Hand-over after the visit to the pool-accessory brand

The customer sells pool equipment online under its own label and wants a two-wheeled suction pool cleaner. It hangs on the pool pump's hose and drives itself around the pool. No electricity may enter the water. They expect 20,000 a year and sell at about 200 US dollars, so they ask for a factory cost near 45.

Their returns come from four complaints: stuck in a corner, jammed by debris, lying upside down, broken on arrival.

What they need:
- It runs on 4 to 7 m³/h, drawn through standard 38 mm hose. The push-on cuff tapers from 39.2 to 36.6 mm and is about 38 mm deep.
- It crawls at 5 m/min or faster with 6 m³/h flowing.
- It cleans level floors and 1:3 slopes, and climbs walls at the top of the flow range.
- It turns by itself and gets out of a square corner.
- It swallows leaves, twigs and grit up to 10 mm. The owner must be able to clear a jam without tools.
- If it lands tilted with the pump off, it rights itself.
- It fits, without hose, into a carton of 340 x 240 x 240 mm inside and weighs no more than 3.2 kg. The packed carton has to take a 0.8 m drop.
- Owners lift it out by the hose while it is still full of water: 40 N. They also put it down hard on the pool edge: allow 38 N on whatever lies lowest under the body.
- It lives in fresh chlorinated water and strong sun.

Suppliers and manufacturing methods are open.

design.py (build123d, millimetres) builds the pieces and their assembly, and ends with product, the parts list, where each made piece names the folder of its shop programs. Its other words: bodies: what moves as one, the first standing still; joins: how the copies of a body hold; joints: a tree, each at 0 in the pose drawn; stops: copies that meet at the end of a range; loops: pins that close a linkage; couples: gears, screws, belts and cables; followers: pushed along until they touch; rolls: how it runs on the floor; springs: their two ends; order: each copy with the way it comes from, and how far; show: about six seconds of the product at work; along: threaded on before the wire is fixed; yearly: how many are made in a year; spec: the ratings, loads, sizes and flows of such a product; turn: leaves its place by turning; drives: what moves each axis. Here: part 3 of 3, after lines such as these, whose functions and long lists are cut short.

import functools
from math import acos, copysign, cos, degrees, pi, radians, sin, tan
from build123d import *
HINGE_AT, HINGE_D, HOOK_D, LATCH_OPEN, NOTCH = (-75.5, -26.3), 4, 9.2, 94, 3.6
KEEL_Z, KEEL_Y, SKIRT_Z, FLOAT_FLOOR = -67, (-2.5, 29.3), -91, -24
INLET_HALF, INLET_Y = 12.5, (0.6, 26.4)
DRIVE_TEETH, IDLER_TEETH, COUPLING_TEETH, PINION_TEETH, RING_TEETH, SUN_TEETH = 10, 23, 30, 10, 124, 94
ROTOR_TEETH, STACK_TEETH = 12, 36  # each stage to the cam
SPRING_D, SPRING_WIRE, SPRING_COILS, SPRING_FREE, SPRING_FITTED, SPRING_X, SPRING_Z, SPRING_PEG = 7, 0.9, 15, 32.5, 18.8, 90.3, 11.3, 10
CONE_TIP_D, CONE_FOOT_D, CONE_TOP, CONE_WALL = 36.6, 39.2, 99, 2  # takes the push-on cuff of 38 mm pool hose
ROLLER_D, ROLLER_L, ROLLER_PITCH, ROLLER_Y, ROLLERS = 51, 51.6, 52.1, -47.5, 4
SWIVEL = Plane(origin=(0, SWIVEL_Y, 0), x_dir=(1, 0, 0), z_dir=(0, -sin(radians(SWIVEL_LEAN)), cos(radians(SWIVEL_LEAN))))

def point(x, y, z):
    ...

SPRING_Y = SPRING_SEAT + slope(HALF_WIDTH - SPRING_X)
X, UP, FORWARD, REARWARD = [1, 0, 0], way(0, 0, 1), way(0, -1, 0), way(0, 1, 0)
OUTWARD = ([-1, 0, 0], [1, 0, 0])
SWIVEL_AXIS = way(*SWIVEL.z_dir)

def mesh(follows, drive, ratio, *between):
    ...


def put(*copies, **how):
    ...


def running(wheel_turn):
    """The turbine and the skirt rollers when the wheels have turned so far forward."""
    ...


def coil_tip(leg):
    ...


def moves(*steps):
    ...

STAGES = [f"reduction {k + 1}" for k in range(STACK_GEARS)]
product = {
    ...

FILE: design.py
    "couples": [
        mesh("first idler", "turbine", -DRIVE_TEETH / IDLER_TEETH, "Idler gear-1", "Rotor drive half-1"),
        mesh("second idler", "first idler", -1, "Idler gear-2", "Idler gear-1"),
        mesh("drive shaft", "second idler", -IDLER_TEETH / COUPLING_TEETH, "Coupling gear-1", "Idler gear-2"),
        mesh("plain wheel", "drive shaft", PINION_TEETH / RING_TEETH, "Wheel-1", "Plain half shaft-1"),
        # In a dip of the cam this pinion leaves the ring gear for the sun gear, and the wheel runs backward;
        # only the forward mesh is listed
        mesh("steering wheel", "drive shaft", PINION_TEETH / RING_TEETH, "Wheel-2", "Steering half shaft-1"),
        mesh(STAGES[0], "turbine", -ROTOR_TEETH / STACK_TEETH, "Reduction gear-1", "Rotor steering half-1"),
        *[mesh(name, STAGES[k], -ROTOR_TEETH / STACK_TEETH, f"Reduction gear-{k + 2}", f"Reduction gear-{k + 1}") for k, name in enumerate([*STAGES[1:-1], "cam"])],
    ],
    "followers": [{"joint": "follower", "between": ["Follower roller-1", "Steering cam-1"], "toward": 1}],
    # The only supply is the pool pump's suction, 4 to 7 m3 an hour through the hose: there is no motor, cable or board.
    # At 6.3 m3 an hour 8% leaks past the hubs, and the rest is a jet of 3.3 m/s and 8.7 W; the vanes take a quarter of it.
    # That is the rated torque at 10 rpm of the wheels, on a wall; on the floor they run faster. The peak is the stall torque at 7 m3 an hour.
    "drives": [{"joint": "turbine", "by": ["Turbine cover-1", "Rotor drive half-1"], "rated": 0.055, "peak": 0.1, "speed": 2250}],
    "springs": [
        *[{"copy": f"Follower spring-{k + 1}", "from": ["frame", point(SPRING_X, SPRING_Y, z)], "to": ["follower", point(SPRING_X, SPRING_Y + SPRING_FITTED, z)]} for k, z in enumerate((-SPRING_Z, SPRING_Z))],
        {"copy": "Flap spring-1", "from": ["frame", coil_tip(1)], "to": ["debris flap", coil_tip(0)]},
    ],
    "rolls": {"along": [0, -1, 0], "wheels": [["plain wheel", "Tyre-1"], ["steering wheel", "Tyre-2"]], "driven_by": "plain wheel"},
    "order": [
        put("Chassis-1"),
        *[put(f"Wheel insert-{k + 1}", **{"from": out, "travel": 15}) for k, out in enumerate(OUTWARD)],
        put("Shaft bush-1", **{"from": OUTWARD[0], "travel": 20}),
        {"group": "flap", "steps": [put("Debris flap-1"), put("Flap spring-1", **{"from": X, "travel": 20})]},
        put("@flap", **{"from": UP, "travel": 40}),
        {"group": "rotor", "steps": [put("Rotor drive half-1"), put("Rotor steering half-1", **{"from": X, "travel": 10})]},
        put("@rotor", **{"from": UP, "travel": 65}),
        put("Idler gear-1", path=moves((0, -3, 0), (0, 0, 45))),
        put("Idler pin-1", **{"from": OUTWARD[0], "travel": 80}),
        put("Idler gear-2", path=moves((0, -3, 0), (0, 0, 45))),
        put("Idler pin-2", **{"from": OUTWARD[0], "travel": 80}),
        put("Coupling gear-1", path=moves((14, 0, 0), (0, 0, 45))),
        put("Plain half shaft-1", **{"from": OUTWARD[0], "travel": 85}),
        *[put(f"Reduction gear-{k}", path=moves((0, -2.8, 1), (0, 0, 60))) for k in (1, 3, 5)],
        put("Reduction pin-1", **{"from": X, "travel": 80}),
        # The follower goes in so far back that its springs are free, and is pushed forward; the half shaft, in the housing's slot, then keeps it cocked.
        {"group": "follower", "steps": [put("Cam follower-1"), put("Follower roller-1", **{"from": OUTWARD[0], "travel": 12}), put("Roller pin-1", **{"from": OUTWARD[0], "travel": 22}), put("Follower spring-1", "Follower spring-2", **{"from": FORWARD, "travel": 12})]},
        put("@follower", path=moves((1, 0, 0), (0, SPRING_FREE - SPRING_FITTED + 0.2, 0), (30, 0, 0))),
        put("Steering half shaft-1", **{"from": X, "travel": 150}),
        *[put(f"Reduction gear-{k}", path=moves((0, 2.8, 1), (0, 0, 60))) for k in (2, 4)],
        {"group": "cam", "steps": [put("Reduction gear-6"), put("Steering cam-1", **{"from": X, "travel": 10})]},
        put("@cam", path=moves((0, 2.8, 1), (0, 0, 70))),  # with a dip toward the roller
        put("Turbine shaft-1", **{"from": OUTWARD[0], "travel": 225}),
        put(*(f"Pin screw-{k + 1}" for k in range(4)), **{"from": UP, "travel": 12}),
        put(*(f"Skirt roller-{k + 1}" for k in range(ROLLERS)), **{"from": [0, -1, 0], "travel": 90}),
        put("Roller bar-1", **{"from": OUTWARD[0], "travel": 230}),
        {"group": "skid", "steps": [put("Rear flap-1"), put("Flap weight-1", **{"from": UP, "travel": 20})]},
        put("@skid", path=moves((0, 0, -12), (0, 80, 0))),
        *[put(f"Flap pin-{k + 1}", **{"from": out, "travel": 20}) for k, out in enumerate(OUTWARD)],
        *[step for k, out in enumerate(OUTWARD) for step in (
            {"group": f"axle {k + 1}", "steps": [put(f"Axle sleeve-{k + 1}"), put(f"Wheel axle-{k + 1}", **{"from": OUTWARD[1 - k], "travel": 35})]},
            put(f"@axle {k + 1}", **{"from": out, "travel": 10}),
            {"group": f"wheel {k + 1}", "steps": [
                put(f"Wheel-{k + 1}"),
                put(f"Bearing outer ring-{2 * k + 1}", f"Bearing inner ring-{2 * k + 1}", **{"from": OUTWARD[1 - k], "travel": 12}),
                put(f"Bearing outer ring-{2 * k + 2}", f"Bearing inner ring-{2 * k + 2}", **{"from": out, "travel": 18}),
                put(f"Tyre-{k + 1}", **{"from": OUTWARD[1 - k], "travel": 40}),
            ]},
            put(f"@wheel {k + 1}", **{"from": out, "travel": 40}),
            put(f"Hub cap-{k + 1}", **{"from": out, "travel": 12}),
            {"group": f"screw {k + 1}", "steps": [put(f"Wheel screw-{k + 1}"), put(f"Wheel washer-{k + 1}", **{"from": OUTWARD[1 - k], "travel": 45})]},
            put(f"@screw {k + 1}", **{"from": out, "travel": 55}),
        )],
        {"group": "swivel", "steps": [put("Turbine cover-1"), *[put(name, **{"from": SWIVEL_AXIS, "travel": 50}) for name in ("Swivel washer-1", "Hose cone-1", "Swivel washer-2", "Cone collar-1")]]},
        put("@swivel", **{"from": UP, "travel": 75}),
        put("Float-1", **{"from": UP, "travel": 50}),
        put("Top cover-1", **{"from": UP, "travel": 120}),
        put("Latch-1", turn={"at": point(0, *HINGE_AT), "axis": X, "angle": LATCH_OPEN}, path=moves((0, 0, -8), (0, -40, 0))),
    ],
    "show": [
        {"move": {**running(120), "hose swivel": 70}, "seconds": 2, "steady": True},
        {"move": {**running(180), "hose swivel": 100, "debris flap": 25}, "seconds": 1, "steady": True},
        {"move": {**running(240), "hose swivel": 130, "debris flap": 0}, "seconds": 1, "steady": True},
        {"move": {**running(360), "hose swivel": 200}, "seconds": 2, "steady": True},
    ],
    "spec": {
        "grams": 2800,
        "loads": [
            {"on": "Hose cone-1", "newtons": 40, "way": SWIVEL_AXIS},  # lifted out of the pool by its hose
            {"on": "Rear flap-1", "newtons": 38, "way": [0, 0, 1], "at": [0, 48, 0]},  # the cleaner set down hard on the flap's knee
        ],
        "flows": [{"of": "water", "in": point(0, INLET_Y[0] + 6, KEEL_Z + 1), "out": point(*SWIVEL.from_local_coords((0, 0, CONE_TOP - 2)))}],
    },
}
